**Hand-over after the visit to the aquarium shop chain**

They want a small construction-toy fish, built by hand from pin-and-axle parts, for children who already own such sets. It is built, posed, shown on a shelf and taken apart again, without tools or glue. They expect to sell 100,000 sets a year.

**Character:** an orange robot fish with big white eyes, thick yellow lips, a whisker, a tall back fin, side fins and a tail, up on a clawed foot. The eyes must be at least 27 mm across, to be read from across the shop.

**Targets**
- Built up, with the tail straight, it fits a display cell 190 mm long, 65 mm wide and 125 mm high, however the side fins are turned.
- The pieces weigh at most 45 g, for postage.
- It stands by itself on a shelf tilted 5 degrees, in any pose.
- Each side fin swings through at least 90 degrees, and the tail 30 degrees each way. Posed parts hold at least twice the torque of their own weight.
- Joints go together and come apart with 2 to 25 N.
- It survives a 25 N thumb on the head or along the middle of the back.
- Indoor use. EN 71-1, marked as unsuitable under three years.

**Must fit their existing sets:** holes on an 8.0 mm pitch; pin holes 4.8 to 4.95 mm, with a 6.2 by 0.8 mm recess; cross axles 4.7 to 4.8 mm over the tips, with arms 1.8 to 2.0 mm thick; round bars 3.2 mm.

**Price:** 3 euros a set ex works, tools included over three years.

**Maker:** a plastics moulding shop with its own toolroom. The closest it holds on a gauged size is a band of about 0.08 mm. It has no paint line, and nobody to do more than count pieces into bags.

# The design

**What the brief comes down to**

Three things are hard: a long fish on a small foot, a 25 N thumb on 4.8 mm axles, and joints that grip although the shop holds only 0.08 mm.

**Standing up**

1. *The fish stands on two claws and a lower fin under the tail.* The alternative is one foot under the body. A 25 N thumb above the tail's pivot, 118 mm behind the leg, would then bend the leg by 25 × 118 = 2,950 N mm. A cross axle has a section modulus of about 7 mm³, so that is over 400 MPa. With the fin on the floor, the supports are 148 mm apart and the whole back lies between them.
2. *The lower fin is keyed by two cross axles,* so a child cannot pose the support away. The figure leans back 3.3 degrees until the fin's tip touches. This lifts the middle claw about 0.3 mm; the outer two carry, 25 mm apart.

**The back**

3. *Two thin beams, 3.8 by 7.4 mm, with the other pieces between them.* A thumb at mid-span gives 12.5 N × 73.8 mm = 922 N mm, or 461 N mm a beam. At a pin hole the section modulus is 20 mm³, so the stress is 23 MPa; ABS yields at about 40. One thin beam would see 45 MPa. One thick beam is strong enough, but connectors and lower fin would hang on one side of it.
4. *The beams slope down 30 degrees over two holes.* That drops the rear by exactly one module, 8 mm, and shortens the lower fin by as much.

**From head to foot**

5. *Two upright axles, 16 mm apart.* The front one is the leg and carries the mouth; the rear one is the neck and carries the head. Both are the same 31.8 mm acetal piece, and both bottom in a socket at each end, so those ends do not rely on friction. Nor does the chin: it slides freely on the leg and rests on a boss of the foot. Held by its grip alone, it could be pushed down the leg.
6. *Two links join them:* below, the hub with the chin in one piece; above, the mouth block. A thumb on the head puts 25 × 23 / 148 = 3.9 N on the lower fin, 124 mm behind the neck, which bends the neck by about 490 N mm where the spine joins. Half goes up and half down: 245 / 7 = 35 MPa. With one link, all of it would go one way, at 70 MPa, which is about the yield of acetal. The same thumb pulls hub and chin apart with about 490 / 16 = 31 N. As joints must part by 25 N, a hub plugged into the chin would come out. The plate between them, 3.5 by 7 mm, is bent by 21 × 16 = 340 N mm, which is 12 MPa.

**Joints that grip despite the tolerance**

7. *Sprung sockets.* Shaft and hole bands add up to 0.15 mm. A plain hole that is always tight would be up to 0.16 mm tight, a strain of 0.16 / 4.76 = 3.4 %; ABS springs back from about 1.2 %. So nearly every gripping hole has 0.12 mm of play and two ribs, 1 mm wide, that are 0.08 mm tight. A slot across them leaves thin hinges that bend, so the wall is not stretched. Over the bands the grip stays between 0.01 and 0.16 mm.
8. *Friction pins for side fins and tail.* A slotted tube snaps into the standard pin hole, and four ridges, 0.10 mm tight, hold the pose. A cross axle would allow only four positions.
9. *Back fin and tail fin clip on 3.2 mm bars.* They swivel when knocked, and pull off.

**Face and fins**

10. *Eye dishes 31.2 mm across,* as 1.3 mm shells, threaded on one 47.8 mm axle with spacers and pupils.
11. *Side fins on two-module sleeves.* Swung forward they reach about 57 mm over both. A third module would bring them to about 70 mm, outside the cell.
12. *Back, tail and lower fins end in balls of 1.2 mm radius,* and each is a thick rib with a 1.3 mm web, which saves mass and limits sink marks.

**Price**

13. *Forty-nine pieces come from 24 moulds.* One blade serves as back fin and tail fin, one lip as upper and lower, and one elbow as both cheeks. Colour is in the melt, so nothing is painted. The buyer does the assembly.

**Making**

Everything is injection moulded in hardened steel; the short axle alone runs to 600,000 a year. Gripping cores are cut steel-safe and the pieces gauged.

- **Axles, bars, pins (acetal):** split lengthwise, gated at an end. On the leg and neck axle, where both ends bear, the gate sits in a notch.
- **Foot, three-way hub (acetal):** two plates. The foot's parting steps through struts and knuckles; the hub's socket and the hole for the leg are formed by pins in the cavity.
- **Beams, spacers, lower fin (ABS):** two plates, drafted both ways; the tail beam is cored.
- **Mouth block, head block, connectors, sleeves, lips (ABS):** two plates with slides for the crossing holes. In deep sockets the mould halves form windows behind the ribs.
- **Blades (ABS):** parted in their own plane, with a slide for the clip.
- **Side fins, eye dishes, pupils, mouth corners (ABS):** two plates.
- **Whisker (TPU):** moulded in its curve, with the parting along the bow.
- **Bought in:** resin, colour, printed bags and building guides only.

**Order of building**

1. Neck axle into the hub.
2. Front connector and mouth block from above; leg from below, through the chin.
3. Lower lip and its axle, whisker, mouth corners, upper lip and its axle.
4. Axles into the connectors and the lower fin, and the tail's pin into the rear connector; close these between the spine beams.
5. Head block and its three axles; brows, cheeks, spacers, dishes, pupils.
6. Sleeves, pins, side fins.
7. Back fin on its bar; tail beam, bar and tail fin.
8. Foot, last, from below.

**Check against the brief**

- **Cell:** met. 171 of 190 mm long; about 57 of 65 mm wide with the side fins forward; 111 of 125 mm high, or 113 with the back fin turned round.
- **Mass:** met, 35 of 45 g.
- **Eyes:** met, 31.2 mm against 27.
- **5 degree shelf:** to be tested; the estimate is 11 degrees in the worst pose, and about 8 if the keyed pieces are also rocked all one way.
- **Swing:** met. Side fins turn 329 degrees, against 90, between stops on the eye dish; the tail turns all round.
- **Holding a pose:** to be tested. The pins should hold 8 N mm at their loosest, against under 1 N mm from the tail's weight with the figure on its side. The clips of back and tail fin, at 0.01 mm of grip, still need this sum.
- **Joint force, 2 to 25 N:** missed at the tolerance limits. Estimates are 3 to 21 N at nominal size, but under 1 N for the loosest spacer or pupil and about 40 N for the tightest connector, spine beam or lip axle. Force follows grip, and a spread of 16 to 1 cannot fit: ribs must be 0.10 mm tight, which gives 0.03 to 0.18 mm, and hinges reworked for 7 to 13 N at nominal size, with their strain worked out. Two lip axles share one slot in the mouth block, as do cheek and eye axles in the head. A large axle beside a small one robs the small one of its grip. Each axle must get its own slot, and as that stiffens the joint, its hinges belong in the same sums. Pull tests on limit samples come before the steel is finished.
- **25 N thumb:** to be tested. By calculation the stress is safe along the back, with 23 MPa in the spine. Straight above the neck, its axle sees about 35 MPa and the plate to the chin 12 MPa, but the leg just above the chin 31 × 12 / 7 = 53 MPa. From the neck the load goes through hub and chin onto the foot's boss, and no grip has to carry it. Over the eyes, 7 mm further back, the neck sees (20 × 23 / 2 + 25 × 7) / 7 = 58 MPa. Acetal yields at about 70, so the notches between the arms must be worked out; if they use up the margin, mouth and head block must rest on the pieces below them.
- **Existing sets:** met for 3.2 mm bars, axles (4.73 to 4.80 mm), cross holes, pin holes (4.86 to 4.94 mm, recess 6.2 by 0.8 mm) and the 8.0 mm pitch. Our axles' arms are 1.9 mm thick, so a band of 0.08 mm keeps them between 1.86 and 1.94 mm; drawn at 1.8 mm, about half would fall below the limit. Cross holes are 2.0 + 0.12 = 2.12 mm wide, as the sets' axles may have 2.0 mm arms. The recess in the lip's nose is blind: a bore there would lie off the pitch and leave a standard pin loose.
- **EN 71-1:** to be tested. The warning for under three years is still to be drawn, for the bag.
- **Indoor use:** met; ABS, acetal and TPU suit a room's climate.
- **Price:** not costed; shared moulds, colour in the melt and no factory assembly serve it.

**Weak spots still open**

- The tightest bar clips, connectors, lower fin and foot socket reach yield locally. Their reworked hinges must stay below it, even at 0.18 mm.
- A keyed piece can rock 2.9 degrees each way on its axle, against 1.6 in a hole that fits only our own arms. Four such joints lie between foot and spine. Rocked all one way, they set the lower fin about 27 mm to the side, until it is pushed straight. The shelf test must cover this.
- Blades must be pushed home at the root. On the tip, 18 mm behind the bar, 25 N would bend the bar at about 140 MPa, twice its yield. The clip must be redrawn to let go first, at under half that push.
- The tail fin must be pressed on with the tail straight, where the lower fin backs up the beam. The building guide must say so.

The model below does not have the tighter ribs, the reworked hinges and clips, and the separate slots yet. It cannot be released before all of them are in, the open tests are passed and the set is costed against the 3 euros.

design.py (build123d, millimetres) builds the pieces and their assembly, and ends with product, the parts list, where each made piece names the folder of its shop programs. Its other words: bodies: what moves as one, the first standing still; joins: how the copies of a body hold; joints: a tree, each at 0 in the pose drawn; holds_by: the pair that keeps a setting, or hand, or load; stops: copies that meet at the end of a range; order: each copy with the way it comes from, and how far; show: about six seconds of the product at work; comes_out: pulls right out; yearly: how many are made in a year; spec: the ratings, loads, sizes and flows of such a product; turn: leaves its place by turning; tolerances: datums, sizes and fits that matter, by piece. Part 1 of 2:

FILE: design.py
"""Fish figure, pushed together from moulded pin-and-axle construction parts."""
from math import asin, atan2, cos, degrees, hypot, radians, sin, tan

from build123d import *


# Standard faces of the building system
MODULE, PLAY = 8, 0.2
BEAM_W, BEAM_T, THIN_T = 7.4, MODULE - PLAY, 3.8
HOLE_D, RECESS_D, RECESS_H = 4.9, 6.2, 0.8           # pin hole
AXLE_D, ARM, BAR_D = 4.76, 1.9, 3.2                  # cross axle, and bar
PIN_D, PIN_BORE, PIN_LIP_D, PIN_LIP_H, PIN_RAMP = 4.76, 3.1, 5.17, 0.8, 30    # friction pin
COLLAR_D, RIDGE_W, RIDGE_L, RIDGE_Z, PIN_SLOT_W, PIN_SLOT_L = 5.86, 2.3, 1.4, 6, 1, 3.5
LEAD_IN, ROOT_R, WALL, DRAFT = 0.4, 0.4, 1.3, 0.6
GATE_SUNK, GATE_NOTCH_R = 0.6, 1.3
SIDES = (-1, 1)

# Sprung sockets: two ribs grip the shaft, and a slot across them thins the wall to two hinges
EASE, GRIP, PIN_GRIP = 0.12, 0.08, 0.1               # play of a socket; tightness of its ribs, and of a pin's ridges
ARM_HOLE = 2 + EASE                                  # width of a cross hole: the sets' arms may be 2.0 thick
LAND, RIB_W, RIB_BACK, SLIT_W, FLOOR_T = 2.4, 1, 1, 1.1, 1
SHORT_LAND = 1.4                                     # ribs at the free end of a ring
BRIDGE, WINDOW, OPEN = 3.5, 4.25, 4.6                # how far a plain slot reaches: to the next hole's slot, into a window, or right through
HEADED = SLIM_HINGE, EYE_HINGE, SPACER_HINGE, HINGE, COLLAR_HINGE, SPINE_HINGE = 2.45, 2.6, 2.7, 2.75, 3.4, 4    # and one that ends at a thin wall, in a curved head
HEAD_W, HEAD_ARC, SLIM_ARC = 0.9, 30, 22             # that head: its width, and degrees to each side, fewer in a slim tube
DEEP_SLOT = (2.62, 2.62)                             # in a deep socket, whose draft widens it
CLIP_HINGE, CLIP_SLIT = 2.1, 3.5                     # clip for a bar: that reach, and how far its slit runs on behind the floor

# Places on the upright figure: y from front to back, z above the claw tips
POST_Y, POST_Z, BELLY_Z, CHEEK_Z = -24, 14.5, 30.5, 64
JAW_Y, NECK_Y = POST_Y + MODULE, POST_Y + 2 * MODULE
SPINE_Z, JAW_Z, NAPE_Z, BROW_Z = BELLY_Z + MODULE, BELLY_Z + 1.5 * MODULE, BELLY_Z + 2 * MODULE, CHEEK_Z + MODULE
BEND, GAPE, FIN_SWEEP = 30, 9, 30                    # degrees: cheeks, ear and spine; upper lip; side fins
EYE_Y, EYE_Z = NECK_Y + MODULE * cos(radians(BEND)), CHEEK_Z - MODULE * sin(radians(BEND))
LONG_L, NECK_Z = 4 * MODULE - PLAY, BELLY_Z - BEAM_T / 2 + FLOOR_T    # post and neck axle bottom in a socket at each end

# Head block, with the holder of the dorsal fin
HOLDER_Y, HOLDER_D, HOLDER_CAP_D, HOLDER_CORE_D = NECK_Y - MODULE, 5.6, 6.2, 2.2
HOLDER_Z0, HOLDER_WEB_Z, HOLDER_CAP_Z, HOLDER_Z1, BLADE_Z = 61.5, 67, 72.5, 76.6, 78.2
RIB_REACH, BEAD_D, BEAD_L, BEAD_Z = 4.5, 2.6, 9.5, 68.2

# Mouth block and connectors
SNOUT_Z, THROAT_D, THROAT_H, TONGUE_L, TONGUE_GAP = 56.4, 7.3, 5, 8, 0.3
POST_SOCKET = POST_Z + LONG_L - BELLY_Z - MODULE / 2
TUBE_D, STUB_L, FLUTE_D, FLUTE_R = 7, 7.4, 3, 4.5
LOBE_WEB, LOBE_BLEND = (6, 3.6), 0.8                 # the web, high and wide, stops short of the ribs, so that the lobe springs
LINK_W = 3.5                                         # plate between the hub and its chin

# Spine: one module straight, two that slope down, and the long run to the tail; its holes from the first
SLOPE, SPINE_RUN, TAIL_ARM = Vector(MODULE, 0).rotate(Axis.Z, -BEND), 11, 2 * MODULE
SPINE_HOLES = [Vector(0, 0), Vector(MODULE, 0), Vector(MODULE, 0) + SLOPE, *(Vector(k * MODULE, 0) + 2 * SLOPE for k in range(1, SPINE_RUN + 2))]
SPINE_Y, REAR_Z = NECK_Y + MODULE, SPINE_Z + SPINE_HOLES[-1].Y
TAIL_Y, KEEL_Y = SPINE_Y + SPINE_HOLES[-3].X, SPINE_Y + SPINE_HOLES[-1].X - MODULE / 2

# Lip, about its axle: the nose points to -y and the outer face to +z
LIP_W, LIP_IN, LIP_OUT, LIP_BEVEL, LUG_Y = 3 * MODULE - PLAY, 3.4, 4.4, 1.3, -1.5
SHOULDER_Y, LIP_CORNER, FORK_Y = -9.5, (8.1, -15.5), -12.8
NOSE_R, NOSE_ANGLE, NOSE_SLOPE, NOSE_HOLE_Y, NOSE_BORE_Z = 4.5, 52, 29, -18.8, -2
POCKET_D, POCKET_AT, LIP_RIB, LIP_RIB_AT = 2, (4.6, -16.5), (1.6, 3, 0.5), (5.1, -13.3)
CORE_AT, LUG_CORE, LUG_CORE_AT = (6.6, -13.4), (4.4, 1.8, 2.2), (7.7, -3.4)
CORNER_D, CORNER_L, SEAT_Y, SEAT_W, SEAT_H = 6.7, 3.9, -7.7, 7.9, 1.2    # mouth corner, and its seat in the lip

# Whisker: control points (x, z) of one half below the lip, and how far its loop bows back behind the post
WHISKER_PATH = [(MODULE, 0), (MODULE, -2.5), (11.5, -5.5), (7, -14.1), (0, -14.1)]
WHISKER_BOW = 7.5

# Eye
DISH_D, DISH_RIM, DISH_H, DISH_FLAT_D, DISH_CROWN, DISH_BOSS = 31.2, 2.6, 6.1, 8, 0.4, 0.6
PUPIL_D = 6.7
PUPIL_H, FLANGE_D, FLANGE_H = 2.2, 7.6, 1
PUPIL_TURN = 50                                      # of its cross hole, so that gate and weld line lie in two thick corners

# Side fin: rows of (length from the hub, half width, height)
FIN_ROWS = [(0, 4.6, 7.2), (4.5, 4.4, 6.9), (8.5, 4, 6), (12.5, 3.3, 4.7), (16, 2.5, 3.1), (18.8, 1.8, 1.6)]
FIN_W, FIN_WALL, FIN_HOLLOW_Y, FIN_SUNK = 7.2, 1.1, 4.1, 0.5

# Blade: rows of its rib (height, sweep, half chord, half thickness), and the teeth on its edge (share of the edge, length)
BLADE_ROWS = [(5.5, 0, 2.5, 2.8), (9, 0.6, 2.3, 3.3), (14, 2.4, 2.2, 3.2), (19, 5.2, 2.1, 3), (25, 9.6, 1.8, 2.6), (30, 14, 1.5, 2), (34, 18, 1, 1.1)]
BLADE_TEETH, TOOTH_D = [(0.1, 4.2), (0.33, 3.4), (0.6, 3), (0.85, 2.4)], 2
WEB_T, TIP_R, ROOT_D, ROOT_H, BAR_SOCKET = 1.3, 1.2, 6.2, 7, 6
LEADING_EDGE = [(-RIB_REACH, 0), (-2.4, 14), (5.9, 25), (17.4, 34.5)]
TRAILING_EDGE, SCALLOP = [(18.7, 33.6), (18.5, 23), (15, 13), (1.5, 11)], 1.2
BAR_L = BAR_SOCKET + BEAM_T - FLOOR_T
HOLDER_SOCKET = BAR_L - BAR_SOCKET - (BLADE_Z - HOLDER_Z1)

# Lower fin, from the middle of its two axles down: rows and edges as for the blade
KEEL_ROWS = [(3.3, 0, 3, 2.1), (8, 1, 2.8, 2), (13, 3.6, 2.3, 1.8), (17, 6.8, 1.7, 1.5), (20.8, 10.5, 1, 1.1)]
KEEL_LEADING = [(-4.5, 3.3), (-2.6, 10), (2.5, 16.3), (9.9, 21.3)]
KEEL_TRAILING = [(11.2, 20.4), (11.5, 11.5), (4.5, 3.3)]

# Foot, about the post: three toes fan out from a point behind it
FAN_Y, FAN, DECK_Z, STRUT_Z, KNUCKLE_Z, CLAW_H = 7.2, 40, 21.2, 19.3, 14.6, 18
STRUT_ROOT, STRUT_R0, PISTON_R, STRUT_R1, CLAW_R = 8.5, 11, 14.8, 18.7, 20.3
CLAW_ROWS = [(0, 19.7, 0.9, 1.6), (3, 20, 1.35, 2.3), (7, 20.2, 1.65, 2.7), (11, CLAW_R, 1.85, 2.9), (KNUCKLE_Z, CLAW_R, 1.95, 3)]    # height, radius, half depth, half width
STRUT_D, PISTON_D, KNUCKLE_D, KNUCKLE_L, KNUCKLE_PIN_D, KNUCKLE_PIN_L = 3.7, 2.7, 3.7, 5.7, 2.6, 6.8
NOTCH_R, NOTCH_H, TOE_WEB_T = 3, 0.8, 2.2
ARCH = [(-1.5, 11), (12, 13.6), (CLAW_R - 1, 11.2)]
DECK_W, DECK_Y, DECK_L, DECK_T, CROSSBAR_D, BAND_D, BAND_W, BAND_X = 18.6, 0.3, 3.6, 2.8, 3.4, 4.3, 1.4, 3.9
HEEL_Y, HEEL_D, HEEL_Z, HEEL_ROUND = 13, 11.6, 10.6, 3
BOSS_Z = BELLY_Z - BEAM_T / 2                        # top of the boss round the post, on which the chin rests
PAD_Y, PAD_D = 5.7, 2.4                              # pad on the deck that takes the gate

ON_TOP, HANGING = (Align.CENTER, Align.MIN), (Align.CENTER, Align.MAX)


def cross(ease=0):
    """Section of the cross axle, or with ease that of its hole."""
    with BuildSketch() as section:
        Rectangle(MODULE, ARM_HOLE if ease else ARM)
        Rectangle(ARM_HOLE if ease else ARM, MODULE)
        fillet(section.vertices().sort_by_distance((0, 0, 0))[:4], ROOT_R - ease / 2)
        Circle((AXLE_D + ease) / 2, mode=Mode.INTERSECT)
    return section.sketch


def relief(slot):
    """Section of a socket's slot, which reaches so far to -x and +x. A curved head leaves a long, even hinge with no corner in it."""
    ends = [reach - HEAD_W / 2 if reach in HEADED else reach for reach in slot]
    with BuildSketch() as section:
        with Locations(((ends[1] - ends[0]) / 2, 0)):
            RectangleRounded(sum(ends), ARM_HOLE, 0.5)
        for turn, reach, end in zip((180, 0), slot, ends):
            if reach in HEADED:
                radius, arc = min(reach, HINGE) - HEAD_W / 2, SLIM_ARC if reach == SLIM_HINGE else HEAD_ARC
                with Locations(Rot(0, 0, turn) * Pos(end - radius, 0)):
                    SlotArc(CenterArc((0, 0), radius, -arc, 2 * arc, mode=Mode.PRIVATE), HEAD_W)
    return section.sketch


def socket(d, depth=None, grip=True, slot=(HINGE, HINGE), past=0, window=False, land=LAND):
    """Cutter for the socket of an axle or bar of d, along z from its floor; with no depth, for a hole that runs through both ways.
    The ribs stand at +-y on a straight land, and the mouth is drafted. slot: its reach to -x and +x; past: how far it runs on
    behind the floor; window: the ribs stand near the mouth, and the mould forms their backs through the wall."""
    land = land if depth else land / 2
    with BuildPart() as cutter:
        with BuildSketch() as section:
            add(cross(EASE) if d == AXLE_D else Circle((d + EASE) / 2, mode=Mode.PRIVATE))
            if slot:
                add(relief(slot))
        extrude(amount=land)
        extrude(section.sketch.moved(Pos(0, 0, land)), amount=(depth or MODULE) - land, taper=-DRAFT)
        if grip:
            with BuildSketch():
                Rectangle(RIB_W, d + WALL)
                Circle((d - GRIP) / 2, mode=Mode.SUBTRACT)
            extrude(amount=depth - RIB_BACK if window else land, mode=Mode.SUBTRACT)
        if past:
            extrude(relief(slot), amount=-past)
        if window:
            Box(RIB_W, MODULE, depth - RIB_BACK - LAND, align=(Align.CENTER, Align.CENTER, Align.MIN))
        if not depth:
            mirror(about=Plane.XY)
    return cutter.part


def cross_hole(slot):
    """Cutter for a cross hole right through, about its middle."""
    return socket(AXLE_D, slot=slot)


def clip(depth):
    """Cutter for the socket of a bar that is slit toward +x, so that its two jaws spring."""
    with BuildPart() as cutter:
        add(socket(BAR_D, depth, slot=(CLIP_HINGE, OPEN)))
        with BuildSketch():
            with Locations((OPEN, 0)):
                RectangleRounded(OPEN + BAR_D / 2 - PLAY, SLIT_W, 0.5, align=(Align.MAX, Align.CENTER))
        extrude(amount=-CLIP_SLIT)
    return cutter.part


def pin_hole(thick=BEAM_T):
    """Cutter for the system's pin hole, with a recess at each mouth."""
    with BuildPart() as cutter:
        with BuildSketch(Plane.XY.offset(thick / 2)):
            Circle(RECESS_D / 2)
        extrude(amount=-RECESS_H, taper=3)
        mirror(about=Plane.XY)
        Cylinder(HOLE_D / 2, thick)
    return cutter.part


def pockets(length=None):
    """Cutter that cores a beam from both faces: of that length, or waisted to go between two holes."""
    with BuildPart() as cutter:
        with BuildSketch(Plane.XY.offset(BEAM_T / 2)):
            if length:
                RectangleRounded(length, BEAM_W - 2 * WALL, 1)
            else:
                Rectangle(MODULE / 2, BEAM_W - 2 * WALL)
                with GridLocations(MODULE, 0, 2, 1):
                    Circle(BEAM_W / 2 - PLAY, mode=Mode.SUBTRACT)
        extrude(amount=(WALL - BEAM_T) / 2, taper=1)
        mirror(about=Plane.XY)
    return cutter.part


def bead(d, length):
    """A rod along x with round ends."""
    with BuildPart() as rod:
        with BuildSketch():
            SlotOverall(length, d)
            split(bisect_by=Plane.XZ)
        revolve(axis=Axis.X)
    return rod.part


def axle_rod(length):
    """Cross axle along z about its middle, with a lead-in at each end."""
    with BuildPart() as rod:
        Cylinder(AXLE_D / 2, length)
        chamfer(rod.edges().filter_by(GeomType.CIRCLE), LEAD_IN)
        extrude(cross(), amount=length, both=True, mode=Mode.INTERSECT)
    return rod.part


def make_short_axle():
    return axle_rod(2 * MODULE - PLAY)


def make_middle_axle():
    return axle_rod(3 * MODULE - PLAY)


def make_long_axle():
    """Post and neck: both ends bear on a socket's floor, so the gate lies in a notch."""
    with BuildPart() as axle:
        add(axle_rod(LONG_L))
        with Locations((0, 0, LONG_L / 2 - GATE_SUNK + GATE_NOTCH_R)):
            Cylinder(GATE_NOTCH_R, MODULE, rotation=(0, 90, 0), mode=Mode.SUBTRACT)
    return axle.part


def make_eye_axle():
    return axle_rod(6 * MODULE - PLAY)


def make_bar():
    with BuildPart() as bar:
        Cylinder(BAR_D / 2, BAR_L)
        chamfer(bar.edges().filter_by(GeomType.CIRCLE), LEAD_IN)
    return bar.part


def make_axle_pin():
    """Half cross axle, half friction pin: a tube with a slotted tip, two lips, and four ridges on the free edges of the slot."""
    crest = (PIN_D / 2 + PIN_LIP_H / 2 * tan(radians(PIN_RAMP)), MODULE - PIN_LIP_H / 2)
    with BuildPart() as pin:
        with BuildSketch(Plane.XZ):
            Polygon((PIN_BORE / 2, 0), (PIN_D / 2, 0), (PIN_D / 2, MODULE - PIN_LIP_H), crest, (PIN_D / 2, MODULE), (PIN_BORE / 2, MODULE), align=None)
        revolve(axis=Axis.Z)
        with BuildSketch():    # as the slot closes, the lips make the circle of the hole
            SlotOverall(PIN_LIP_D, HOLE_D)
        extrude(amount=MODULE, mode=Mode.INTERSECT)
        with BuildSketch(Plane.XY.offset(RIDGE_Z)):
            Rectangle(RIDGE_W, MODULE)
            Circle((HOLE_D + PIN_GRIP) / 2, mode=Mode.INTERSECT)
            Circle(PIN_BORE / 2, mode=Mode.SUBTRACT)
        extrude(amount=RIDGE_L / 2, both=True)
        with BuildSketch(Plane.XZ):
            with Locations((0, MODULE)):
                SlotOverall(2 * PIN_SLOT_L, PIN_SLOT_W, rotation=90)
        extrude(amount=HOLE_D, both=True, mode=Mode.SUBTRACT)
        with BuildSketch():
            Circle(COLLAR_D / 2)
        extrude(amount=RECESS_H)
        add(split(make_short_axle(), Plane.XY, Keep.BOTTOM, mode=Mode.PRIVATE))
    return pin.part


def make_round_spacer():
    with BuildPart() as spacer:
        with BuildSketch():
            Circle(BEAM_W / 2)
        extrude(amount=BEAM_T / 2, both=True, taper=DRAFT)
        with Locations(-Plane.XY.offset(BEAM_T / 2)):    # the ribs stand at one end, where the ring gives most
            add(socket(AXLE_D, MODULE, slot=(SPACER_HINGE, SPACER_HINGE), land=SHORT_LAND), mode=Mode.SUBTRACT)
    return spacer.part


def make_mouth_corner():
    with BuildPart() as corner:
        with BuildSketch():
            Circle(CORNER_D / 2)
        extrude(amount=CORNER_L / 2, both=True, taper=DRAFT)
        add(cross_hole(slot=None), mode=Mode.SUBTRACT)    # the soft whisker is the spring
    return corner.part


def make_sleeve():
    with BuildPart() as sleeve:
        with BuildSketch() as section:
            Circle(BEAM_W / 2)
            with PolarLocations(FLUTE_R, 4, start_angle=45):
                Circle(FLUTE_D / 2, mode=Mode.SUBTRACT)
            fillet(section.vertices(), 1)
        extrude(amount=MODULE - PLAY / 2, both=True)
        with Locations(Plane.XY, -Plane.XY):
            add(socket(AXLE_D, MODULE - PLAY / 2, slot=DEEP_SLOT, window=True), mode=Mode.SUBTRACT)
    return sleeve.part


def make_hub():
    """Two axle stubs with collars, round the socket that the neck axle stands in, and a plate to the chin, which slides on the post."""
    with BuildPart() as hub:
        with BuildSketch():
            with Locations((0, 0), (0, -2 * MODULE)):
                Circle(BEAM_W / 2)
        extrude(amount=BEAM_T / 2, both=True, taper=DRAFT)
        with BuildSketch():
            with Locations((0, -MODULE)):
                Rectangle(LINK_W, 2 * MODULE)
        extrude(amount=TUBE_D / 2, both=True, taper=DRAFT)
        with PolarLocations((MODULE + PLAY) / 2, 2, start_angle=FIN_SWEEP, angular_range=2 * (180 - 2 * FIN_SWEEP)), Locations(Rot(0, 90, 0)):
            Cylinder(COLLAR_D / 2, 2, align=(Align.CENTER, Align.CENTER, Align.MAX))
            with Locations((0, 0, (STUB_L - 1) / 2)):
                add(axle_rod(STUB_L + 1))
        with Locations((0, -2 * MODULE)):
            add(socket(AXLE_D, grip=False, slot=None), mode=Mode.SUBTRACT)
        with Locations(Location((0, 0, NECK_Z - BELLY_Z), 90)):
            add(socket(AXLE_D, MODULE, past=MODULE / 2, land=SHORT_LAND), mode=Mode.SUBTRACT)
    return hub.part


def make_elbow():
    """Cheek: a keyed hub, and a tube with a cross socket along x."""
    reach = 1.5 * MODULE - PLAY / 2
    with BuildPart() as elbow:
        with BuildSketch():
            Circle(BEAM_W / 2)
        extrude(amount=BEAM_T / 2, both=True, taper=DRAFT)
        with BuildSketch(Plane.YZ):
            Circle(TUBE_D / 2)
        extrude(amount=reach)
        add(cross_hole(slot=(HINGE, OPEN)), mode=Mode.SUBTRACT)
        with Locations(Plane.YZ.offset(reach - MODULE)):
            add(socket(AXLE_D, MODULE, grip=False, slot=(SLIM_HINGE, SLIM_HINGE)), mode=Mode.SUBTRACT)
    return elbow.part


def make_cross_connector():
    """A cross hole along y, and two more along z, one and two modules from it."""
    with BuildPart() as connector:
        with BuildSketch():
            with Locations((2 * MODULE, 0)):
                Circle(BEAM_W / 2)
                Rectangle(2 * MODULE, BEAM_W, align=(Align.MAX, Align.CENTER))
        extrude(amount=BEAM_T / 2, both=True, taper=DRAFT)
        with BuildSketch(Plane.XZ):
            Circle(BEAM_W / 2)
        extrude(amount=BEAM_T / 2, both=True)
        Box(OPEN, BEAM_T, MODULE / 2, align=(Align.MIN, Align.CENTER, Align.CENTER))    # rim round the slot
        for x, slot in ((MODULE, (BRIDGE, BRIDGE)), (2 * MODULE, (BRIDGE, HINGE))):
            with Locations((x, 0)):
                add(cross_hole(slot=slot), mode=Mode.SUBTRACT)
        with Locations(Plane.XZ.offset(-BEAM_T / 2)):
            add(socket(AXLE_D, MODULE, slot=(HINGE, BRIDGE)), mode=Mode.SUBTRACT)
    return connector.part


def make_spine_beam():
    """A thin beam, bent twice: a cross hole at each end and one for the tail's connector, and pin holes between."""
    knees = [SPINE_HOLES[k] for k in (0, 1, 3, -1)]
    with BuildPart() as beam:
        with BuildSketch():
            for a, b in zip(knees, knees[1:]):
                SlotCenterPoint((a + b) / 2, b, BEAM_W)
        extrude(amount=THIN_T / 2, both=True, taper=DRAFT)
        with Locations(Location(knees[0], 180), knees[-1]):
            add(cross_hole(slot=(SPINE_HINGE, HINGE)), mode=Mode.SUBTRACT)
        with Locations(SPINE_HOLES[-5]):
            add(cross_hole(slot=(SPINE_HINGE, SPINE_HINGE)), mode=Mode.SUBTRACT)
        with Locations(*SPINE_HOLES[1:-5], *SPINE_HOLES[-4:-1]):
            add(pin_hole(THIN_T), mode=Mode.SUBTRACT)
    return beam.part


def make_tail_beam():
    """Along x: the pivot's pin hole, a pocket, and the socket of the bar."""
    with BuildPart() as beam:
        with BuildSketch():
            SlotCenterPoint((TAIL_ARM / 2, 0), (TAIL_ARM, 0), BEAM_W)
        extrude(amount=BEAM_T / 2, both=True, taper=DRAFT)
        add(pin_hole(), mode=Mode.SUBTRACT)
        near, far = RECESS_D / 2 + WALL, TAIL_ARM - BAR_D / 2 - WALL
        with Locations(((near + far) / 2, 0)):
            add(pockets(far - near), mode=Mode.SUBTRACT)
        with Locations((TAIL_ARM, 0, FLOOR_T - BEAM_T / 2)):
            add(socket(BAR_D, MODULE, slot=(MODULE, HINGE), past=MODULE), mode=Mode.SUBTRACT)
    return beam.part

def make_mouth_block():
    """Drawn from the side, about the mouth of its socket: x runs back and y up."""
    base = BELLY_Z + MODULE / 2
    jaw, top, neck = JAW_Z - base, SNOUT_Z - base, Vector(NECK_Y - POST_Y, NAPE_Z - base)
    with BuildPart() as block:
        with BuildSketch():
            with Locations((0, top)):
                Circle(BEAM_W / 2)
                Rectangle(BEAM_W, top - THROAT_H, align=HANGING)
        extrude(amount=BEAM_T / 2, both=True, taper=DRAFT)
        with BuildSketch():    # lobe for the lips' axles, blended into the collar for the neck axle
            with Locations((MODULE, jaw + MODULE / 2)):
                SlotCenterToCenter(MODULE, BEAM_W, rotation=90)
            with Locations(neck + Vector(BEAM_W / 2, 0)):
                Rectangle(MODULE + WALL, BEAM_T, align=(Align.MAX, Align.CENTER))
            offset(amount=LOBE_BLEND)
            offset(amount=-LOBE_BLEND)
        extrude(amount=BEAM_T / 2, both=True, taper=DRAFT)
        with Locations((MODULE / 2, jaw + MODULE / 2)):
            Box(MODULE / 2, *LOBE_WEB)
        with BuildSketch():    # tongue, which fills the gape between the lips
            low, high, rise, root = jaw + LIP_IN + TONGUE_GAP, jaw + MODULE - LIP_IN - TONGUE_GAP, tan(radians(GAPE)), BEAM_W / 2 - LEAD_IN
            Polygon((-TONGUE_L, low), (-root, low), (-root, high + (MODULE + root) * rise), (-TONGUE_L, high + (MODULE + TONGUE_L) * rise), align=None)
        extrude(amount=BEAM_T / 2, both=True, taper=DRAFT)
        with BuildSketch(Plane.XZ):    # throat
            Circle(THROAT_D / 2)
        extrude(amount=-THROAT_H - WALL)
        with Locations(Location((MODULE, jaw), -90), Location((MODULE, jaw + MODULE), 90 - GAPE)):
            add(cross_hole(slot=(OPEN, HINGE)), mode=Mode.SUBTRACT)
        with Locations(Location((MODULE, jaw + MODULE / 2), 90)):
            add(pockets(), mode=Mode.SUBTRACT)
        solid = top + BEAM_W / 2 - POST_SOCKET
        with Locations(Location((0, POST_SOCKET + solid / 2), 90)):
            add(pockets(solid - 3 * WALL), mode=Mode.SUBTRACT)
        with Locations(Plane.XZ.offset(-POST_SOCKET)):
            add(socket(AXLE_D, POST_SOCKET, slot=DEEP_SLOT, window=True), mode=Mode.SUBTRACT)
        with Locations(Pos(neck) * Plane.XZ.offset(-BEAM_T / 2).location):
            add(socket(AXLE_D, MODULE, slot=(COLLAR_HINGE, HINGE), land=SHORT_LAND), mode=Mode.SUBTRACT)
    return block.part


def holder_bore():
    """Cutter for the fin holder, in its place on the head block: a clip, over a cored barrel."""
    floor = HOLDER_Z1 - HOLDER_SOCKET
    with BuildPart() as cutter:
        with Locations(Plane((HOLDER_Y - NECK_Y, floor - CHEEK_Z, 0), x_dir=(1, 0, 0), z_dir=(0, 1, 0))):
            add(clip(HOLDER_SOCKET))
            Cone(HOLDER_CORE_D / 2 - 0.1, HOLDER_CORE_D / 2, floor - HOLDER_Z0 - WALL, align=(Align.CENTER, Align.CENTER, Align.MAX))
    return cutter.part


def make_head_block():
    """Drawn from the side, about the cheek axle: x runs back and y up."""
    eye, holder = Vector(EYE_Y - NECK_Y, EYE_Z - CHEEK_Z), HOLDER_Y - NECK_Y
    base, floor = NAPE_Z + MODULE - BEAM_T / 2 - CHEEK_Z, NECK_Z + LONG_L - CHEEK_Z
    z0, web, cap, z1, seat = (z - CHEEK_Z for z in (HOLDER_Z0, HOLDER_WEB_Z, HOLDER_CAP_Z, HOLDER_Z1, BLADE_Z))
    with BuildPart() as block:
        with BuildSketch():
            with Locations((0, MODULE)):
                Circle(BEAM_W / 2)
                Rectangle(BEAM_W, MODULE - base - THROAT_H, align=HANGING)
        extrude(amount=BEAM_T / 2, both=True, taper=DRAFT)
        with BuildSketch(Plane.XZ.offset(-base)):    # round neck
            Circle(THROAT_D / 2)
        extrude(amount=-THROAT_H - WALL)
        with BuildSketch():    # ear for the eye axle
            SlotCenterPoint(eye * 0.6, eye, BEAM_W - PLAY)
        extrude(amount=BEAM_T / 2, both=True, taper=DRAFT)
        # Fin holder: a barrel on a web, with a bead and the rib that seats the blade
        with BuildSketch() as barrel:
            with Locations((holder, 0)):
                Polygon((0, z0), (HOLDER_D / 2, z0), (HOLDER_D / 2, cap - 2), (HOLDER_CAP_D / 2, cap), (HOLDER_CAP_D / 2, z1), (0, z1), align=None)
            fillet(barrel.vertices().group_by(Axis.Y)[0].sort_by(Axis.X)[-1], WALL)
        revolve(axis=Axis((holder, 0, 0), (0, 1, 0)))
        with Locations((holder / 2, web)):
            Box(MODULE / 2, web - z0 - 0.5, 2.4 * WALL, align=(Align.CENTER, Align.MAX, Align.CENTER))
        with Locations((holder - RIB_REACH, seat)):
            Box(RIB_REACH - HOLDER_D / 2 + LEAD_IN, seat - cap + 2, WEB_T, align=(Align.MIN, Align.MAX, Align.CENTER))
        with Locations(Location((holder - RIB_REACH + BEAD_D / 2 - 0.1, BEAD_Z - CHEEK_Z), 90)):
            add(bead(BEAD_D, BEAD_L))
        with Locations(Location((0, MODULE), 90)):
            add(cross_hole(slot=(WINDOW, HINGE)), mode=Mode.SUBTRACT)
        with Locations(Location(eye / 2, -BEND)):
            add(pockets(), mode=Mode.SUBTRACT)
        for place, hinge in ((Location((0, 0), -BEND), HINGE), (Location(eye, 180 - BEND), EYE_HINGE)):    # cheek and eye share one slot
            with Locations(place):
                add(cross_hole(slot=(hinge, OPEN)), mode=Mode.SUBTRACT)
        with BuildSketch():    # window, which leaves an arch over the cheek axle that springs
            SlotArc(CenterArc((0, 0), WINDOW, 90 - HEAD_ARC, 2 * HEAD_ARC, mode=Mode.PRIVATE), SLIT_W)
        extrude(amount=BEAM_T / 2, both=True, taper=-DRAFT, mode=Mode.SUBTRACT)
        with Locations(Plane.XZ.offset(-floor)):
            add(socket(AXLE_D, floor - base, slot=DEEP_SLOT, window=True), mode=Mode.SUBTRACT)
        add(holder_bore(), mode=Mode.SUBTRACT)
    return block.part


def pair(x, y):
    """A place and its mirror image."""
    return Locations((-x, y), (x, y))


def make_lip():
    half, (cx, cy) = LIP_W / 2, LIP_CORNER
    with BuildPart() as lip:
        with BuildSketch() as plan:
            Polygon((-half, LIP_OUT), (-half, SHOULDER_Y), (-cx, cy), (0, cy - cx * tan(radians(NOSE_ANGLE))), (cx, cy), (half, SHOULDER_Y), (half, LIP_OUT), align=None)
            fillet(plan.vertices().sort_by(Axis.Y)[0], NOSE_R)
            with Locations((0, FORK_Y)):
                RectangleRounded(MODULE + PLAY, LIP_W, ROOT_R, align=ON_TOP, mode=Mode.SUBTRACT)
        extrude(amount=LIP_OUT, taper=DRAFT)
        extrude(plan.sketch, amount=-LIP_IN, taper=DRAFT)
        with BuildSketch(Plane.YZ):    # round lugs, and the slope of the nose
            with BuildLine():
                lug = CenterArc((0, 0), LIP_IN, -90, 135)
                slope = PolarLine((cy, LIP_OUT), 1.5 * MODULE, 180 + NOSE_SLOPE)
                Polyline(lug @ 1, (LUG_Y, LIP_OUT), slope @ 0)
                Polyline(slope @ 1, ((slope @ 1).X, -LIP_IN), lug @ 0)
            make_face()
        extrude(amount=LIP_W, both=True, mode=Mode.INTERSECT)
        with BuildSketch(Plane.XZ):
            with pair(half, LIP_OUT):
                RegularPolygon(LIP_BEVEL, 4)
        extrude(amount=LIP_W, both=True, mode=Mode.SUBTRACT)
        with BuildSketch(Plane.XY.offset(LIP_OUT)):
            with pair(*LIP_RIB_AT):
                Rectangle(*LIP_RIB[:2])
        extrude(amount=LIP_RIB[2])
        with BuildSketch(Plane.XY.offset(LIP_OUT)):    # blind, so that no pin is put there
            with Locations((0, NOSE_HOLE_Y)):
                Circle(RECESS_D / 2)
            with pair(*POCKET_AT):
                Circle(POCKET_D / 2)
        extrude(amount=NOSE_BORE_Z - LIP_OUT, taper=DRAFT, mode=Mode.SUBTRACT)
        with pair(MODULE, -MODULE):    # for the whisker
            add(cross_hole(slot=None), rotation=(0, 0, 90), mode=Mode.SUBTRACT)
        with Locations((0, SEAT_Y, -LIP_IN)):    # seat of the mouth corners
            Box(2 * LIP_W, SEAT_W, 2 * SEAT_H, mode=Mode.SUBTRACT)
        with BuildSketch(Plane.XY.offset(-LIP_IN)):    # coring
            with pair(*CORE_AT):
                Circle(POCKET_D / 2)
        extrude(amount=LIP_IN + LIP_OUT - WALL, taper=DRAFT, mode=Mode.SUBTRACT)
        with BuildSketch(Plane.XY.offset(LIP_OUT)):    # coring
            with pair(*LUG_CORE_AT):
                SlotOverall(*LUG_CORE[:2])
        extrude(amount=-LUG_CORE[2], taper=1, mode=Mode.SUBTRACT)
        with Locations(*(Plane((s * (half - MODULE), 0, 0), x_dir=(0, -1, 0), z_dir=(s, 0, 0)) for s in SIDES)):
            add(socket(AXLE_D, MODULE, slot=(1, BRIDGE)), mode=Mode.SUBTRACT)
    return lip.part


def whisker_bow(z):
    """How far the loop lies behind its ends, at that height."""
    return WHISKER_BOW * (z / WHISKER_PATH[-1][1]) ** 2


def make_whisker():
    """A soft cross axle; z = 0 where it leaves the lip."""
    path, steps, leg = Bezier(*WHISKER_PATH), 12, LIP_OUT + LIP_IN - SEAT_H + CORNER_L
    with BuildPart() as whisker:
        for k in range(steps + 1):
            spot, heading = path @ (k / steps), path % (k / steps)
            plane = Plane((spot.X, whisker_bow(spot.Y), spot.Y), x_dir=(0, 1, 0), z_dir=(heading.X, 0, heading.Y))
            skew = (whisker_bow(spot.Y + plane.y_dir.Z) - whisker_bow(spot.Y - plane.y_dir.Z)) / 2
            with BuildSketch(plane):    # two ribs follow the bow, where the mould parts, and two lie along the pull
                add(cross().transform_geometry(Matrix([[1, skew, 0, 0], [0, 1, 0, 0], [0, 0, 1, 0]])))
        loft()
        with Locations(WHISKER_PATH[0]):
            add(split(axle_rod(2 * leg), Plane.XY, mode=Mode.PRIVATE))
        mirror(about=Plane.YZ)
    return whisker.part


def make_eye_dish():
    rim, flat, boss = DISH_D / 2, DISH_FLAT_D / 2, BEAM_W / 2
    crown = Vector((rim + flat) / 2, (DISH_RIM + DISH_H) / 2 + DISH_CROWN)
    with BuildPart() as dish:
        with BuildSketch(Plane.XZ):
            with BuildLine():
                outer = ThreePointArc((rim, DISH_RIM), crown, (flat, DISH_H))
                inner = ThreePointArc((rim - WALL, DISH_RIM - 1), crown - Vector(0, WALL), (boss + 0.1, DISH_H - WALL))
                Polyline(inner @ 0, (rim - WALL, 0), (rim, 0), outer @ 0)
                Polyline(outer @ 1, (0, DISH_H), (0, -DISH_BOSS), (boss, -DISH_BOSS), inner @ 1)
            make_face()
        revolve(axis=Axis.Z)
        with Locations((0, 0, -DISH_BOSS)):    # the ribs stand at the free end of the boss
            add(socket(AXLE_D, MODULE, land=SHORT_LAND), mode=Mode.SUBTRACT)
    return dish.part


def make_pupil():
    """A flanged bush on the end of the eye axle."""
    top = PUPIL_H + FLANGE_H
    with BuildPart() as pupil:
        with BuildSketch(Plane.XZ):
            Polygon((0, 0), (PUPIL_D / 2, 0), (PUPIL_D / 2, PUPIL_H), (FLANGE_D / 2, PUPIL_H), (FLANGE_D / 2, top), (0, top), align=None)
        revolve(axis=Axis.Z)
        with Locations(Location((0, 0, top / 2), PUPIL_TURN)):
            add(cross_hole(slot=(SLIM_HINGE, SLIM_HINGE)), mode=Mode.SUBTRACT)
    return pupil.part


def tooth(rows, wall, start):
    """The side fin's tooth along -y from start, or with a wall the hollow behind it."""
    with BuildPart() as body:
        for y, half, high in rows:
            with BuildSketch(Plane.XZ.offset(y)):
                with Locations((0, -FIN_SUNK)):
                    Ellipse(half - wall, high + FIN_SUNK - wall)
        loft()
        with BuildSketch():
            with Locations((0, -start)):
                Rectangle(FIN_W - 2 * wall, 3 * MODULE, align=HANGING)
        extrude(amount=BEAM_T, taper=1, mode=Mode.INTERSECT)
    return body.part


def make_side_fin():
    with BuildPart() as fin:
        with BuildSketch():
            Circle(BEAM_W / 2)
        extrude(amount=BEAM_T, taper=DRAFT)
        add(tooth(FIN_ROWS, 0, ROOT_R))
        add(tooth(FIN_ROWS[:-1], FIN_WALL, FIN_HOLLOW_Y), mode=Mode.SUBTRACT)
        with Locations((0, 0, BEAM_T / 2)):
            add(pin_hole(), mode=Mode.SUBTRACT)
    return fin.part


def vane(rows, leading, trailing, *root):
    """A fin drawn from the side: a scalloped web on a swept rib, which ends in a ball. root: the corners that close its outline."""
    with BuildPart() as fin:
        with BuildSketch() as web:
            with BuildLine():
                Spline(*leading)
                Line(leading[-1], trailing[0])
                for a, b in zip(trailing, trailing[1:]):
                    SagittaArc(a, b, -SCALLOP)
                Polyline(trailing[-1], *root, leading[0])
            make_face()
            fillet([web.vertices().sort_by_distance(cusp)[0] for cusp in trailing[1:-1]], TIP_R)
        extrude(amount=WEB_T / 2, both=True)
        for high, back, chord, thick in rows:
            with BuildSketch(Plane.XZ.offset(-high)):
                with Locations((back, 0)):
                    Ellipse(chord, thick)
        loft()
        with Locations((back, high)):
            Sphere(TIP_R)
    return fin.part


def make_blade():
    """Dorsal fin and tail, about the mouth of its clip."""
    edge = Spline(*LEADING_EDGE)
    with BuildPart() as blade:
        add(vane(BLADE_ROWS, LEADING_EDGE, TRAILING_EDGE, (0, 0)))
        with BuildSketch() as root:
            Rectangle(ROOT_D / 2, ROOT_H, align=Align.MIN)
            fillet(root.vertices().group_by(Axis.Y)[-1].sort_by(Axis.X)[-1], 1)
        revolve(axis=Axis.Y)
        for share, length in BLADE_TEETH:
            with Locations(Plane(edge @ share, x_dir=edge % share)):
                add(bead(TOOTH_D, length))
        with Locations(Plane.XZ.offset(-BAR_SOCKET)):
            add(clip(BAR_SOCKET), mode=Mode.SUBTRACT)
    return blade.part


def make_lower_fin():
    """The figure's third foot, keyed between the spine beams by two axles."""
    with BuildPart() as fin:
        add(vane(KEEL_ROWS, KEEL_LEADING, KEEL_TRAILING))
        with BuildSketch():    # root
            SlotCenterToCenter(MODULE, BEAM_W)
        extrude(amount=BEAM_T / 2, both=True, taper=DRAFT)
        with PolarLocations(MODULE / 2, 2):
            add(cross_hole(slot=(BRIDGE, HINGE)), mode=Mode.SUBTRACT)
    return fin.part


def toe():
    """Web, strut, piston, claw and knuckle, along x from the fan's centre."""
    with BuildPart() as part:
        with BuildSketch(Plane.XY.offset(STRUT_Z)):
            Rectangle(2 * CLAW_R, TOE_WEB_T)
        extrude(amount=-STRUT_Z, taper=1)
        with BuildSketch(Plane.XZ):
            with BuildLine():
                ThreePointArc(*ARCH)
                Polyline(ARCH[-1], (ARCH[-1][0], KNUCKLE_Z), (STRUT_R1, KNUCKLE_Z), (STRUT_R0, STRUT_Z), (ARCH[0][0], STRUT_Z), ARCH[0])
            make_face()
        extrude(amount=TOE_WEB_T, both=True, mode=Mode.INTERSECT)
        for d, reach in ((STRUT_D, PISTON_R), (PISTON_D, ARCH[-1][0])):
            with BuildPart():
                with BuildLine(Plane.XZ):
                    FilletPolyline((STRUT_ROOT, STRUT_Z), (STRUT_R0, STRUT_Z), (2 * STRUT_R1 - STRUT_R0, 2 * KNUCKLE_Z - STRUT_Z), radius=STRUT_D)
                with BuildSketch(Plane.YZ.offset(STRUT_ROOT)):
                    with Locations((0, STRUT_Z)):
                        Circle(d / 2)
                sweep()
                split(bisect_by=Plane.YZ.offset(reach), keep=Keep.BOTTOM)
        _, r, deep, wide = CLAW_ROWS[-1]
        for rows in (CLAW_ROWS, (CLAW_ROWS[-1], (CLAW_H, r, deep - 0.1, wide - 0.1))):
            for z, r, deep, wide in rows:
                with BuildSketch(Plane.XY.offset(z)):
                    with Locations((r, 0)):
                        Ellipse(deep, wide)
            loft()
        with Locations((CLAW_R, 0, KNUCKLE_Z)):
            Cylinder(KNUCKLE_D / 2, KNUCKLE_L, rotation=(90, 0, 0))
            Cylinder(KNUCKLE_PIN_D / 2, KNUCKLE_PIN_L, rotation=(90, 0, 0))
        with Locations((CLAW_R, 0, CLAW_H - NOTCH_H + NOTCH_R)):
            Cylinder(NOTCH_R, KNUCKLE_L, rotation=(0, 90, 0), mode=Mode.SUBTRACT)
    return part.part


def cup(d, floor, edge, top=DECK_Z):
    """An upright boss of the foot, drafted both ways from the struts' level, with a rounded floor."""
    with BuildPart() as boss:
        with BuildSketch(Plane.XZ) as side:
            slope = tan(radians(1))
            Polygon((0, floor), (d / 2 - slope * (STRUT_Z - floor), floor), (d / 2, STRUT_Z), (d / 2 - slope * (top - STRUT_Z), top), (0, top), align=None)
            fillet(side.vertices().group_by(Axis.Y)[0].sort_by(Axis.X)[-1], edge)
        revolve(axis=Axis.Z)
    return boss.part


def make_foot():
    bar_x, bar_y = STRUT_R0 * sin(radians(FAN)), FAN_Y - STRUT_R0 * cos(radians(FAN))
    with BuildPart() as foot:
        add(cup(BEAM_W, POST_Z - WALL, 1, BOSS_Z))
        with Locations((0, HEEL_Y)):
            add(cup(HEEL_D, HEEL_Z, HEEL_ROUND))
        with Locations((0, DECK_Y, DECK_Z)):
            Box(DECK_W, DECK_L, DECK_T, align=(Align.CENTER, Align.MIN, Align.MAX))
            Box(BEAM_W, HEEL_Y - DECK_L, DECK_T, align=(Align.CENTER, Align.MIN, Align.MAX))
        with Locations((0, bar_y, STRUT_Z)):
            Cylinder(CROSSBAR_D / 2, 2 * bar_x, rotation=(0, 90, 0))
            with pair(BAND_X, 0):
                Cylinder(BAND_D / 2, BAND_W, rotation=(0, 90, 0))
        with Locations((0, PAD_Y, STRUT_Z)):
            Cylinder(PAD_D / 2, BAND_D / 2, align=(Align.CENTER, Align.CENTER, Align.MIN))
        with Locations((0, FAN_Y)), PolarLocations(0, 3, start_angle=-90 - FAN, angular_range=3 * FAN):
            add(toe())
        with BuildPart(mode=Mode.SUBTRACT) as hollow:    # in the heel
            with BuildSketch(Plane.XY.offset(DECK_Z)):
                with Locations((0, HEEL_Y)):
                    Circle(HEEL_D / 2 - WALL)
            extrude(amount=HEEL_Z + WALL - DECK_Z, taper=1)
            fillet(hollow.edges().group_by(Axis.Z)[0], HEEL_ROUND - WALL)
        with Locations((0, 0, POST_Z)):
            add(socket(AXLE_D, BOSS_Z - POST_Z + PLAY, slot=(OPEN, OPEN), past=MODULE / 2), mode=Mode.SUBTRACT)
    return foot.part


# The figure leans back until its two outer claws and the tip of its lower fin stand on the floor.
CLAW_Y = POST_Y + FAN_Y - (CLAW_ROWS[0][1] - CLAW_ROWS[0][2]) * cos(radians(FAN))
TIP_Z, STRIDE = REAR_Z - KEEL_ROWS[-1][0], KEEL_Y + KEEL_ROWS[-1][1] - CLAW_Y
LEAN = degrees(atan2(TIP_Z, STRIDE) - asin(TIP_R / hypot(TIP_Z, STRIDE)))
POSE = Pos(0, CLAW_Y, 0) * Rot(-LEAN, 0, 0) * Pos(0, -CLAW_Y, 0)


def at(x, y, z):
    return POSE * Pos(x, y, z)


def across(x, y, z, turn=0):
    """Place of a piece that is drawn from the side, with its z axis across the figure."""
    return at(x, y, z) * Plane.YZ.location * Rot(0, 0, turn)


def way(place, x=0, y=0, z=0):
    """A direction of that place, in the product's frame."""
    return list((place * Pos(x, y, z)).position - place.position)


ARMS = [at(0, NECK_Y, BELLY_Z) * Rot(0, 0, s * (FIN_SWEEP - 90) + 90) * Plane.YZ.location for s in SIDES]
EYES = [across(s * (1.5 * MODULE + DISH_BOSS), EYE_Y, EYE_Z, -BEND) * Rot(90 - s * 90, 0, 0) for s in SIDES]
UPPER_LIP = at(0, JAW_Y, JAW_Z + MODULE) * Rot(-GAPE, 0, 0)
TAIL = at(0, TAIL_Y, REAR_Z + MODULE) * Rot(0, 0, 90)
BLADES = [across(0, HOLDER_Y, BLADE_Z), across(0, TAIL_Y + TAIL_ARM, REAR_Z + MODULE + BEAM_T / 2)]
FIN_R = 2.5 * MODULE - PLAY / 2    # outer end of a sleeve

if __name__ == "__main__":
    short_axle, middle_axle, long_axle, axle_pin, bar = make_short_axle(), make_middle_axle(), make_long_axle(), make_axle_pin(), make_bar()
    elbow, connector, spacer, spine_beam, sleeve = make_elbow(), make_cross_connector(), make_round_spacer(), make_spine_beam(), make_sleeve()
    lip, corner, dish, pupil, side_fin, blade = make_lip(), make_mouth_corner(), make_eye_dish(), make_pupil(), make_side_fin(), make_blade()
    assembly = Compound(children=[
        at(0, POST_Y, 0) * make_foot(),  # Foot-1
        at(0, POST_Y, POST_Z + LONG_L / 2) * long_axle,  # Long axle-1
        at(0, NECK_Y, NECK_Z + LONG_L / 2) * long_axle,  # Long axle-2
        across(0, EYE_Y, EYE_Z, -BEND) * make_eye_axle(),  # Eye axle-1
        *[across(s * MODULE, NECK_Y, CHEEK_Z, -90 - BEND) * elbow for s in SIDES],  # Elbow connector
        across(0, POST_Y, BELLY_Z + MODULE / 2) * make_mouth_block(),  # Mouth block-1
        at(0, JAW_Y, JAW_Z) * Rot(0, 180, 0) * lip,  # Lip-1
        UPPER_LIP * lip,  # Lip-2
        across(0, JAW_Y, JAW_Z) * middle_axle,  # Middle axle-1
        across(0, JAW_Y, JAW_Z + MODULE, -GAPE) * middle_axle,  # Middle axle-2
        across(0, NECK_Y, CHEEK_Z, -BEND) * middle_axle,  # Middle axle-3
        across(0, NECK_Y, BROW_Z) * middle_axle,  # Middle axle-4
        at(0, POST_Y, JAW_Z - LIP_OUT) * make_whisker(),  # Whisker-1
        *[at(s * MODULE, POST_Y, JAW_Z + LIP_IN - SEAT_H + CORNER_L / 2) * corner for s in SIDES],  # Mouth corner
        at(0, NECK_Y, BELLY_Z) * make_hub(),  # Three-way hub-1
        *[arm * Pos(0, 0, 1.5 * MODULE) * sleeve for arm in ARMS],  # Sleeve
        *[arm * Pos(0, 0, FIN_R) * axle_pin for arm in ARMS],  # Axle pin
        *[arm * Pos(0, 0, FIN_R + PLAY) * side_fin for arm in ARMS],  # Side fin
        across(0, NECK_Y, SPINE_Z) * connector,  # Cross connector-1
        across(0, TAIL_Y, REAR_Z) * Rot(0, 180, 0) * connector,  # Cross connector-2
        *[across(s * 0.75 * MODULE, SPINE_Y, SPINE_Z) * spine_beam for s in SIDES],  # Spine beam
        *[across(0, SPINE_Y, SPINE_Z) * Pos(SPINE_HOLES[k]) * short_axle for k in (0, 1, -5, -4, -2, -1)],  # Short axle
        across(0, KEEL_Y, REAR_Z) * Rot(180, 0, 0) * make_lower_fin(),  # Lower fin-1
        across(0, NECK_Y, CHEEK_Z) * make_head_block(),  # Head block-1
        *[across(s * MODULE, *place) * Rot(0, 90 + s * 90, 0) * spacer for place in ((NECK_Y, BROW_Z), (EYE_Y, EYE_Z, -BEND)) for s in SIDES],  # Round spacer
        *[eye * dish for eye in EYES],  # Eye dish
        *[eye * Pos(0, 0, DISH_H) * Rot(0, 0, 180 - PUPIL_TURN) * pupil for eye in EYES],  # Pupil
        at(0, TAIL_Y, REAR_Z + BEAM_T / 2) * axle_pin,  # Axle pin-3
        TAIL * make_tail_beam(),  # Tail beam-1
        *[place * Pos(0, BAR_SOCKET - BAR_L / 2) * Rot(90, 0, 0) * bar for place in BLADES],  # Bar
        *[place * blade for place in BLADES],  # Blade
    ])

ORANGE, YELLOW, WHITE, BLACK, GREY = "#f4500a plastic", "#fbb515 plastic", "#eef1ee plastic", "#12141c plastic", "#7d8280 plastic"
POM = "acetal (POM)"
PIECES = {"Foot": (POM, GREY), "Mouth block": ("ABS", ORANGE), "Lip": ("ABS", YELLOW), "Mouth corner": ("ABS", BLACK), "Whisker": ("TPU", "#2c5580 plastic"),
          "Elbow connector": ("ABS", ORANGE), "Three-way hub": (POM, ORANGE), "Sleeve": ("ABS", ORANGE), "Side fin": ("ABS", ORANGE),
          "Cross connector": ("ABS", ORANGE), "Spine beam": ("ABS", ORANGE), "Head block": ("ABS", ORANGE), "Round spacer": ("ABS", ORANGE),
          "Eye dish": ("ABS", WHITE), "Pupil": ("ABS", BLACK), "Blade": ("ABS", ORANGE), "Lower fin": ("ABS", ORANGE), "Tail beam": ("ABS", ORANGE),
          "Bar": (POM, WHITE), "Short axle": (POM, BLACK), "Middle axle": (POM, GREY), "Long axle": (POM, BLACK), "Eye axle": (POM, BLACK), "Axle pin": (POM, BLACK)}

FIN_RANGE = (-178, 150.8)    # a side fin meets its eye dish both ways
UP, DOWN, FRONT = way(POSE, z=1), way(POSE, z=-1), way(POSE, y=-1)
LEFT, RIGHT = [-1, 0, 0], [1, 0, 0]

# Each shaft, and the pieces whose ribs grip it; all of them pull off again by hand. Its other holes only key or carry it
PRESSED = {"Long axle-1": ["Foot-1", "Mouth block-1"],
           "Long axle-2": ["Three-way hub-1", "Cross connector-1", "Mouth block-1", "Head block-1"],
           "Eye axle-1": ["Head block-1", "Round spacer-3", "Round spacer-4", "Eye dish-1", "Eye dish-2", "Pupil-1", "Pupil-2"],
           "Middle axle-1": ["Mouth block-1", "Lip-1"], "Middle axle-2": ["Mouth block-1", "Lip-2"],
           "Middle axle-3": ["Head block-1", "Elbow connector-1", "Elbow connector-2"], "Middle axle-4": ["Head block-1", "Round spacer-1", "Round spacer-2"],
           "Short axle-1": ["Cross connector-1", "Spine beam-1", "Spine beam-2"], "Short axle-2": ["Cross connector-1"],
           "Short axle-3": ["Cross connector-2", "Spine beam-1", "Spine beam-2"], "Short axle-4": ["Cross connector-2"],
           "Short axle-5": ["Lower fin-1"], "Short axle-6": ["Lower fin-1", "Spine beam-1", "Spine beam-2"],
           "Three-way hub-1": ["Sleeve-1", "Sleeve-2"],
           "Whisker-1": ["Lip-1", "Mouth corner-1", "Mouth corner-2"],
           "Axle pin-1": ["Sleeve-1"], "Axle pin-2": ["Sleeve-2"], "Axle pin-3": ["Cross connector-2"],
           "Bar-1": ["Head block-1"], "Bar-2": ["Tail beam-1"]}

# Both sides of every grip are gauged, so that it stays between 0.01 and 0.16: a point on the axis, the way to the gauged face, and its size
SHAFT_BAND, RIB_BAND, RIBS, CLIP, ORIGIN = [-0.035, 0.04], [-0.042, 0.035], AXLE_D - GRIP, BAR_D - GRIP, (0, 0, 0)
X, Y, Z = Axis.X.direction, Axis.Y.direction, Axis.Z.direction
SHAFTS = {**{f"{length} axle": [(ORIGIN, Y, AXLE_D)] for length in ("Short", "Middle", "Long", "Eye")}, "Bar": [(ORIGIN, Y, BAR_D)],
          "Three-way hub": [(X.rotate(Axis.Z, turn) * MODULE, Z, AXLE_D) for turn in (FIN_SWEEP, 180 - FIN_SWEEP)],
          "Axle pin": [((0, 0, RIDGE_Z), Y.rotate(Axis.Z, 20), HOLE_D + PIN_GRIP), ((0, 0, -MODULE / 2), Y, AXLE_D)]}
HOLES = {"Foot": [((0, 0, POST_Z + 1), Y, RIBS)], "Three-way hub": [((0, 0, NECK_Z - BELLY_Z + 1), X, RIBS)],
         "Elbow connector": [(ORIGIN, Y, RIBS)],
         "Mouth block": [((0, 2, 0), Z, RIBS), ((2 * MODULE, 2 * MODULE - 1, 0), Z, RIBS),
                         ((MODULE, MODULE, 0), X, RIBS), ((MODULE, 2 * MODULE, 0), X.rotate(Axis.Z, -GAPE), RIBS)],
         "Head block": [((0, NAPE_Z + 0.75 * MODULE - CHEEK_Z, 0), Z, RIBS), ((HOLDER_Y - NECK_Y, HOLDER_CAP_Z - CHEEK_Z, 0), Z, CLIP), ((0, MODULE, 0), X, RIBS),
                        *[(point, Y.rotate(Axis.Z, -BEND), RIBS) for point in (ORIGIN, (EYE_Y - NECK_Y, EYE_Z - CHEEK_Z, 0))]],
         "Cross connector": [((0, 3, 0), Z, RIBS), ((MODULE, 0, 0), Y, RIBS), ((2 * MODULE, 0, 0), Y, RIBS)],
         "Lip": [((s * 5, 0, 0), Z, RIBS) for s in SIDES], "Sleeve": [((0, 0, s * 6), Y, RIBS) for s in SIDES],
         "Spine beam": [(SPINE_HOLES[k], Y, RIBS) for k in (0, -5, -1)], "Lower fin": [((s * MODULE / 2, 0, 0), Y, RIBS) for s in SIDES],
         "Round spacer": [((0, 0, BEAM_T / 2 - 1), Y, RIBS)], "Eye dish": [(ORIGIN, Y, RIBS)], "Pupil": [((0, 0, PUPIL_H), Y.rotate(Axis.Z, PUPIL_TURN), RIBS)],
         "Blade": [((0, BAR_SOCKET - 1, 0), Z, CLIP)], "Side fin": [((0, 0, BEAM_T / 2), Y, HOLE_D)],
         "Tail beam": [(ORIGIN, Y, HOLE_D), ((TAIL_ARM, 0, -2), Y, CLIP)]}
TOLERANCES = {name: {"features": [{"at": list(Vector(point) + side * d / 2), "d": d, "size": band}
                                  for gauged, band in ((SHAFTS, SHAFT_BAND), (HOLES, RIB_BAND)) for point, side, d in gauged.get(name, [])]} for name in SHAFTS | HOLES}
TOLERANCES["Head block"]["datums"] = [[BEAM_W / 4, -0.75 * MODULE, BEAM_T / 2], [-BEAM_W / 2, BEAM_W / 2, 0]]    # its side, and its front


def put(copies, direction, travel=2 * MODULE):
    """One step of the assembly."""
    return {"put": copies.split(", "), "from": direction, "travel": travel}


product = {
    "name": "Construction-toy fish figure",
    "yearly": 100000,
    "pieces": {name: {"folder": name.lower().replace(" ", "_").replace("-", "_"), "material": material, "finish": finish} for name, (material, finish) in PIECES.items()},
    "bodies": {"figure": ["Foot-1"], "left fin": ["Side fin-1"], "right fin": ["Side fin-2"], "tail": ["Tail beam-1", "Bar-2"],
               "dorsal fin": ["Blade-1"], "tail fin": ["Blade-2"]},
    "joins": [[shaft, other, "press"] for shaft, others in PRESSED.items() for other in others],
    # Side fins and tail beam are snapped over the lips of their pins, and pull off by hand; only their turning is listed
    "joints": [
        {"name": "left fin", "type": "hinge", "on": "figure", "moves": "left fin", "at": list((ARMS[0] * Pos(0, 0, 3 * MODULE)).position),
         "axis": way(ARMS[0], z=-1), "range": FIN_RANGE, "holds_by": ["Axle pin-1", "Side fin-1"]},
        {"name": "right fin", "type": "hinge", "on": "figure", "moves": "right fin", "at": list((ARMS[1] * Pos(0, 0, 3 * MODULE)).position),
         "axis": way(ARMS[1], z=1), "range": FIN_RANGE, "holds_by": ["Axle pin-2", "Side fin-2"]},
        {"name": "tail", "type": "hinge", "on": "figure", "moves": "tail", "at": list(TAIL.position), "axis": UP, "holds_by": ["Axle pin-3", "Tail beam-1"]},
        # A blade swivels on its bar and pulls off it, both against the grip of its clip
        *[{"name": fin, "type": "turn-slide", "on": base, "moves": fin, "at": list(place.position), "axis": UP, "comes_out": True,
           "range": {"slide": [0, BAR_SOCKET + 1], "turn": [-180, 180]}, "holds_by": [f"Bar-{k}", f"Blade-{k}"]}
          for k, fin, base, place in zip((1, 2), ("dorsal fin", "tail fin"), ("figure", "tail"), BLADES)]],
    "stops": [{"joint": fin, "at": end, "between": [f"Side fin-{k}", f"Eye dish-{k}"]} for k, fin in enumerate(("left fin", "right fin"), 1) for end in FIN_RANGE],
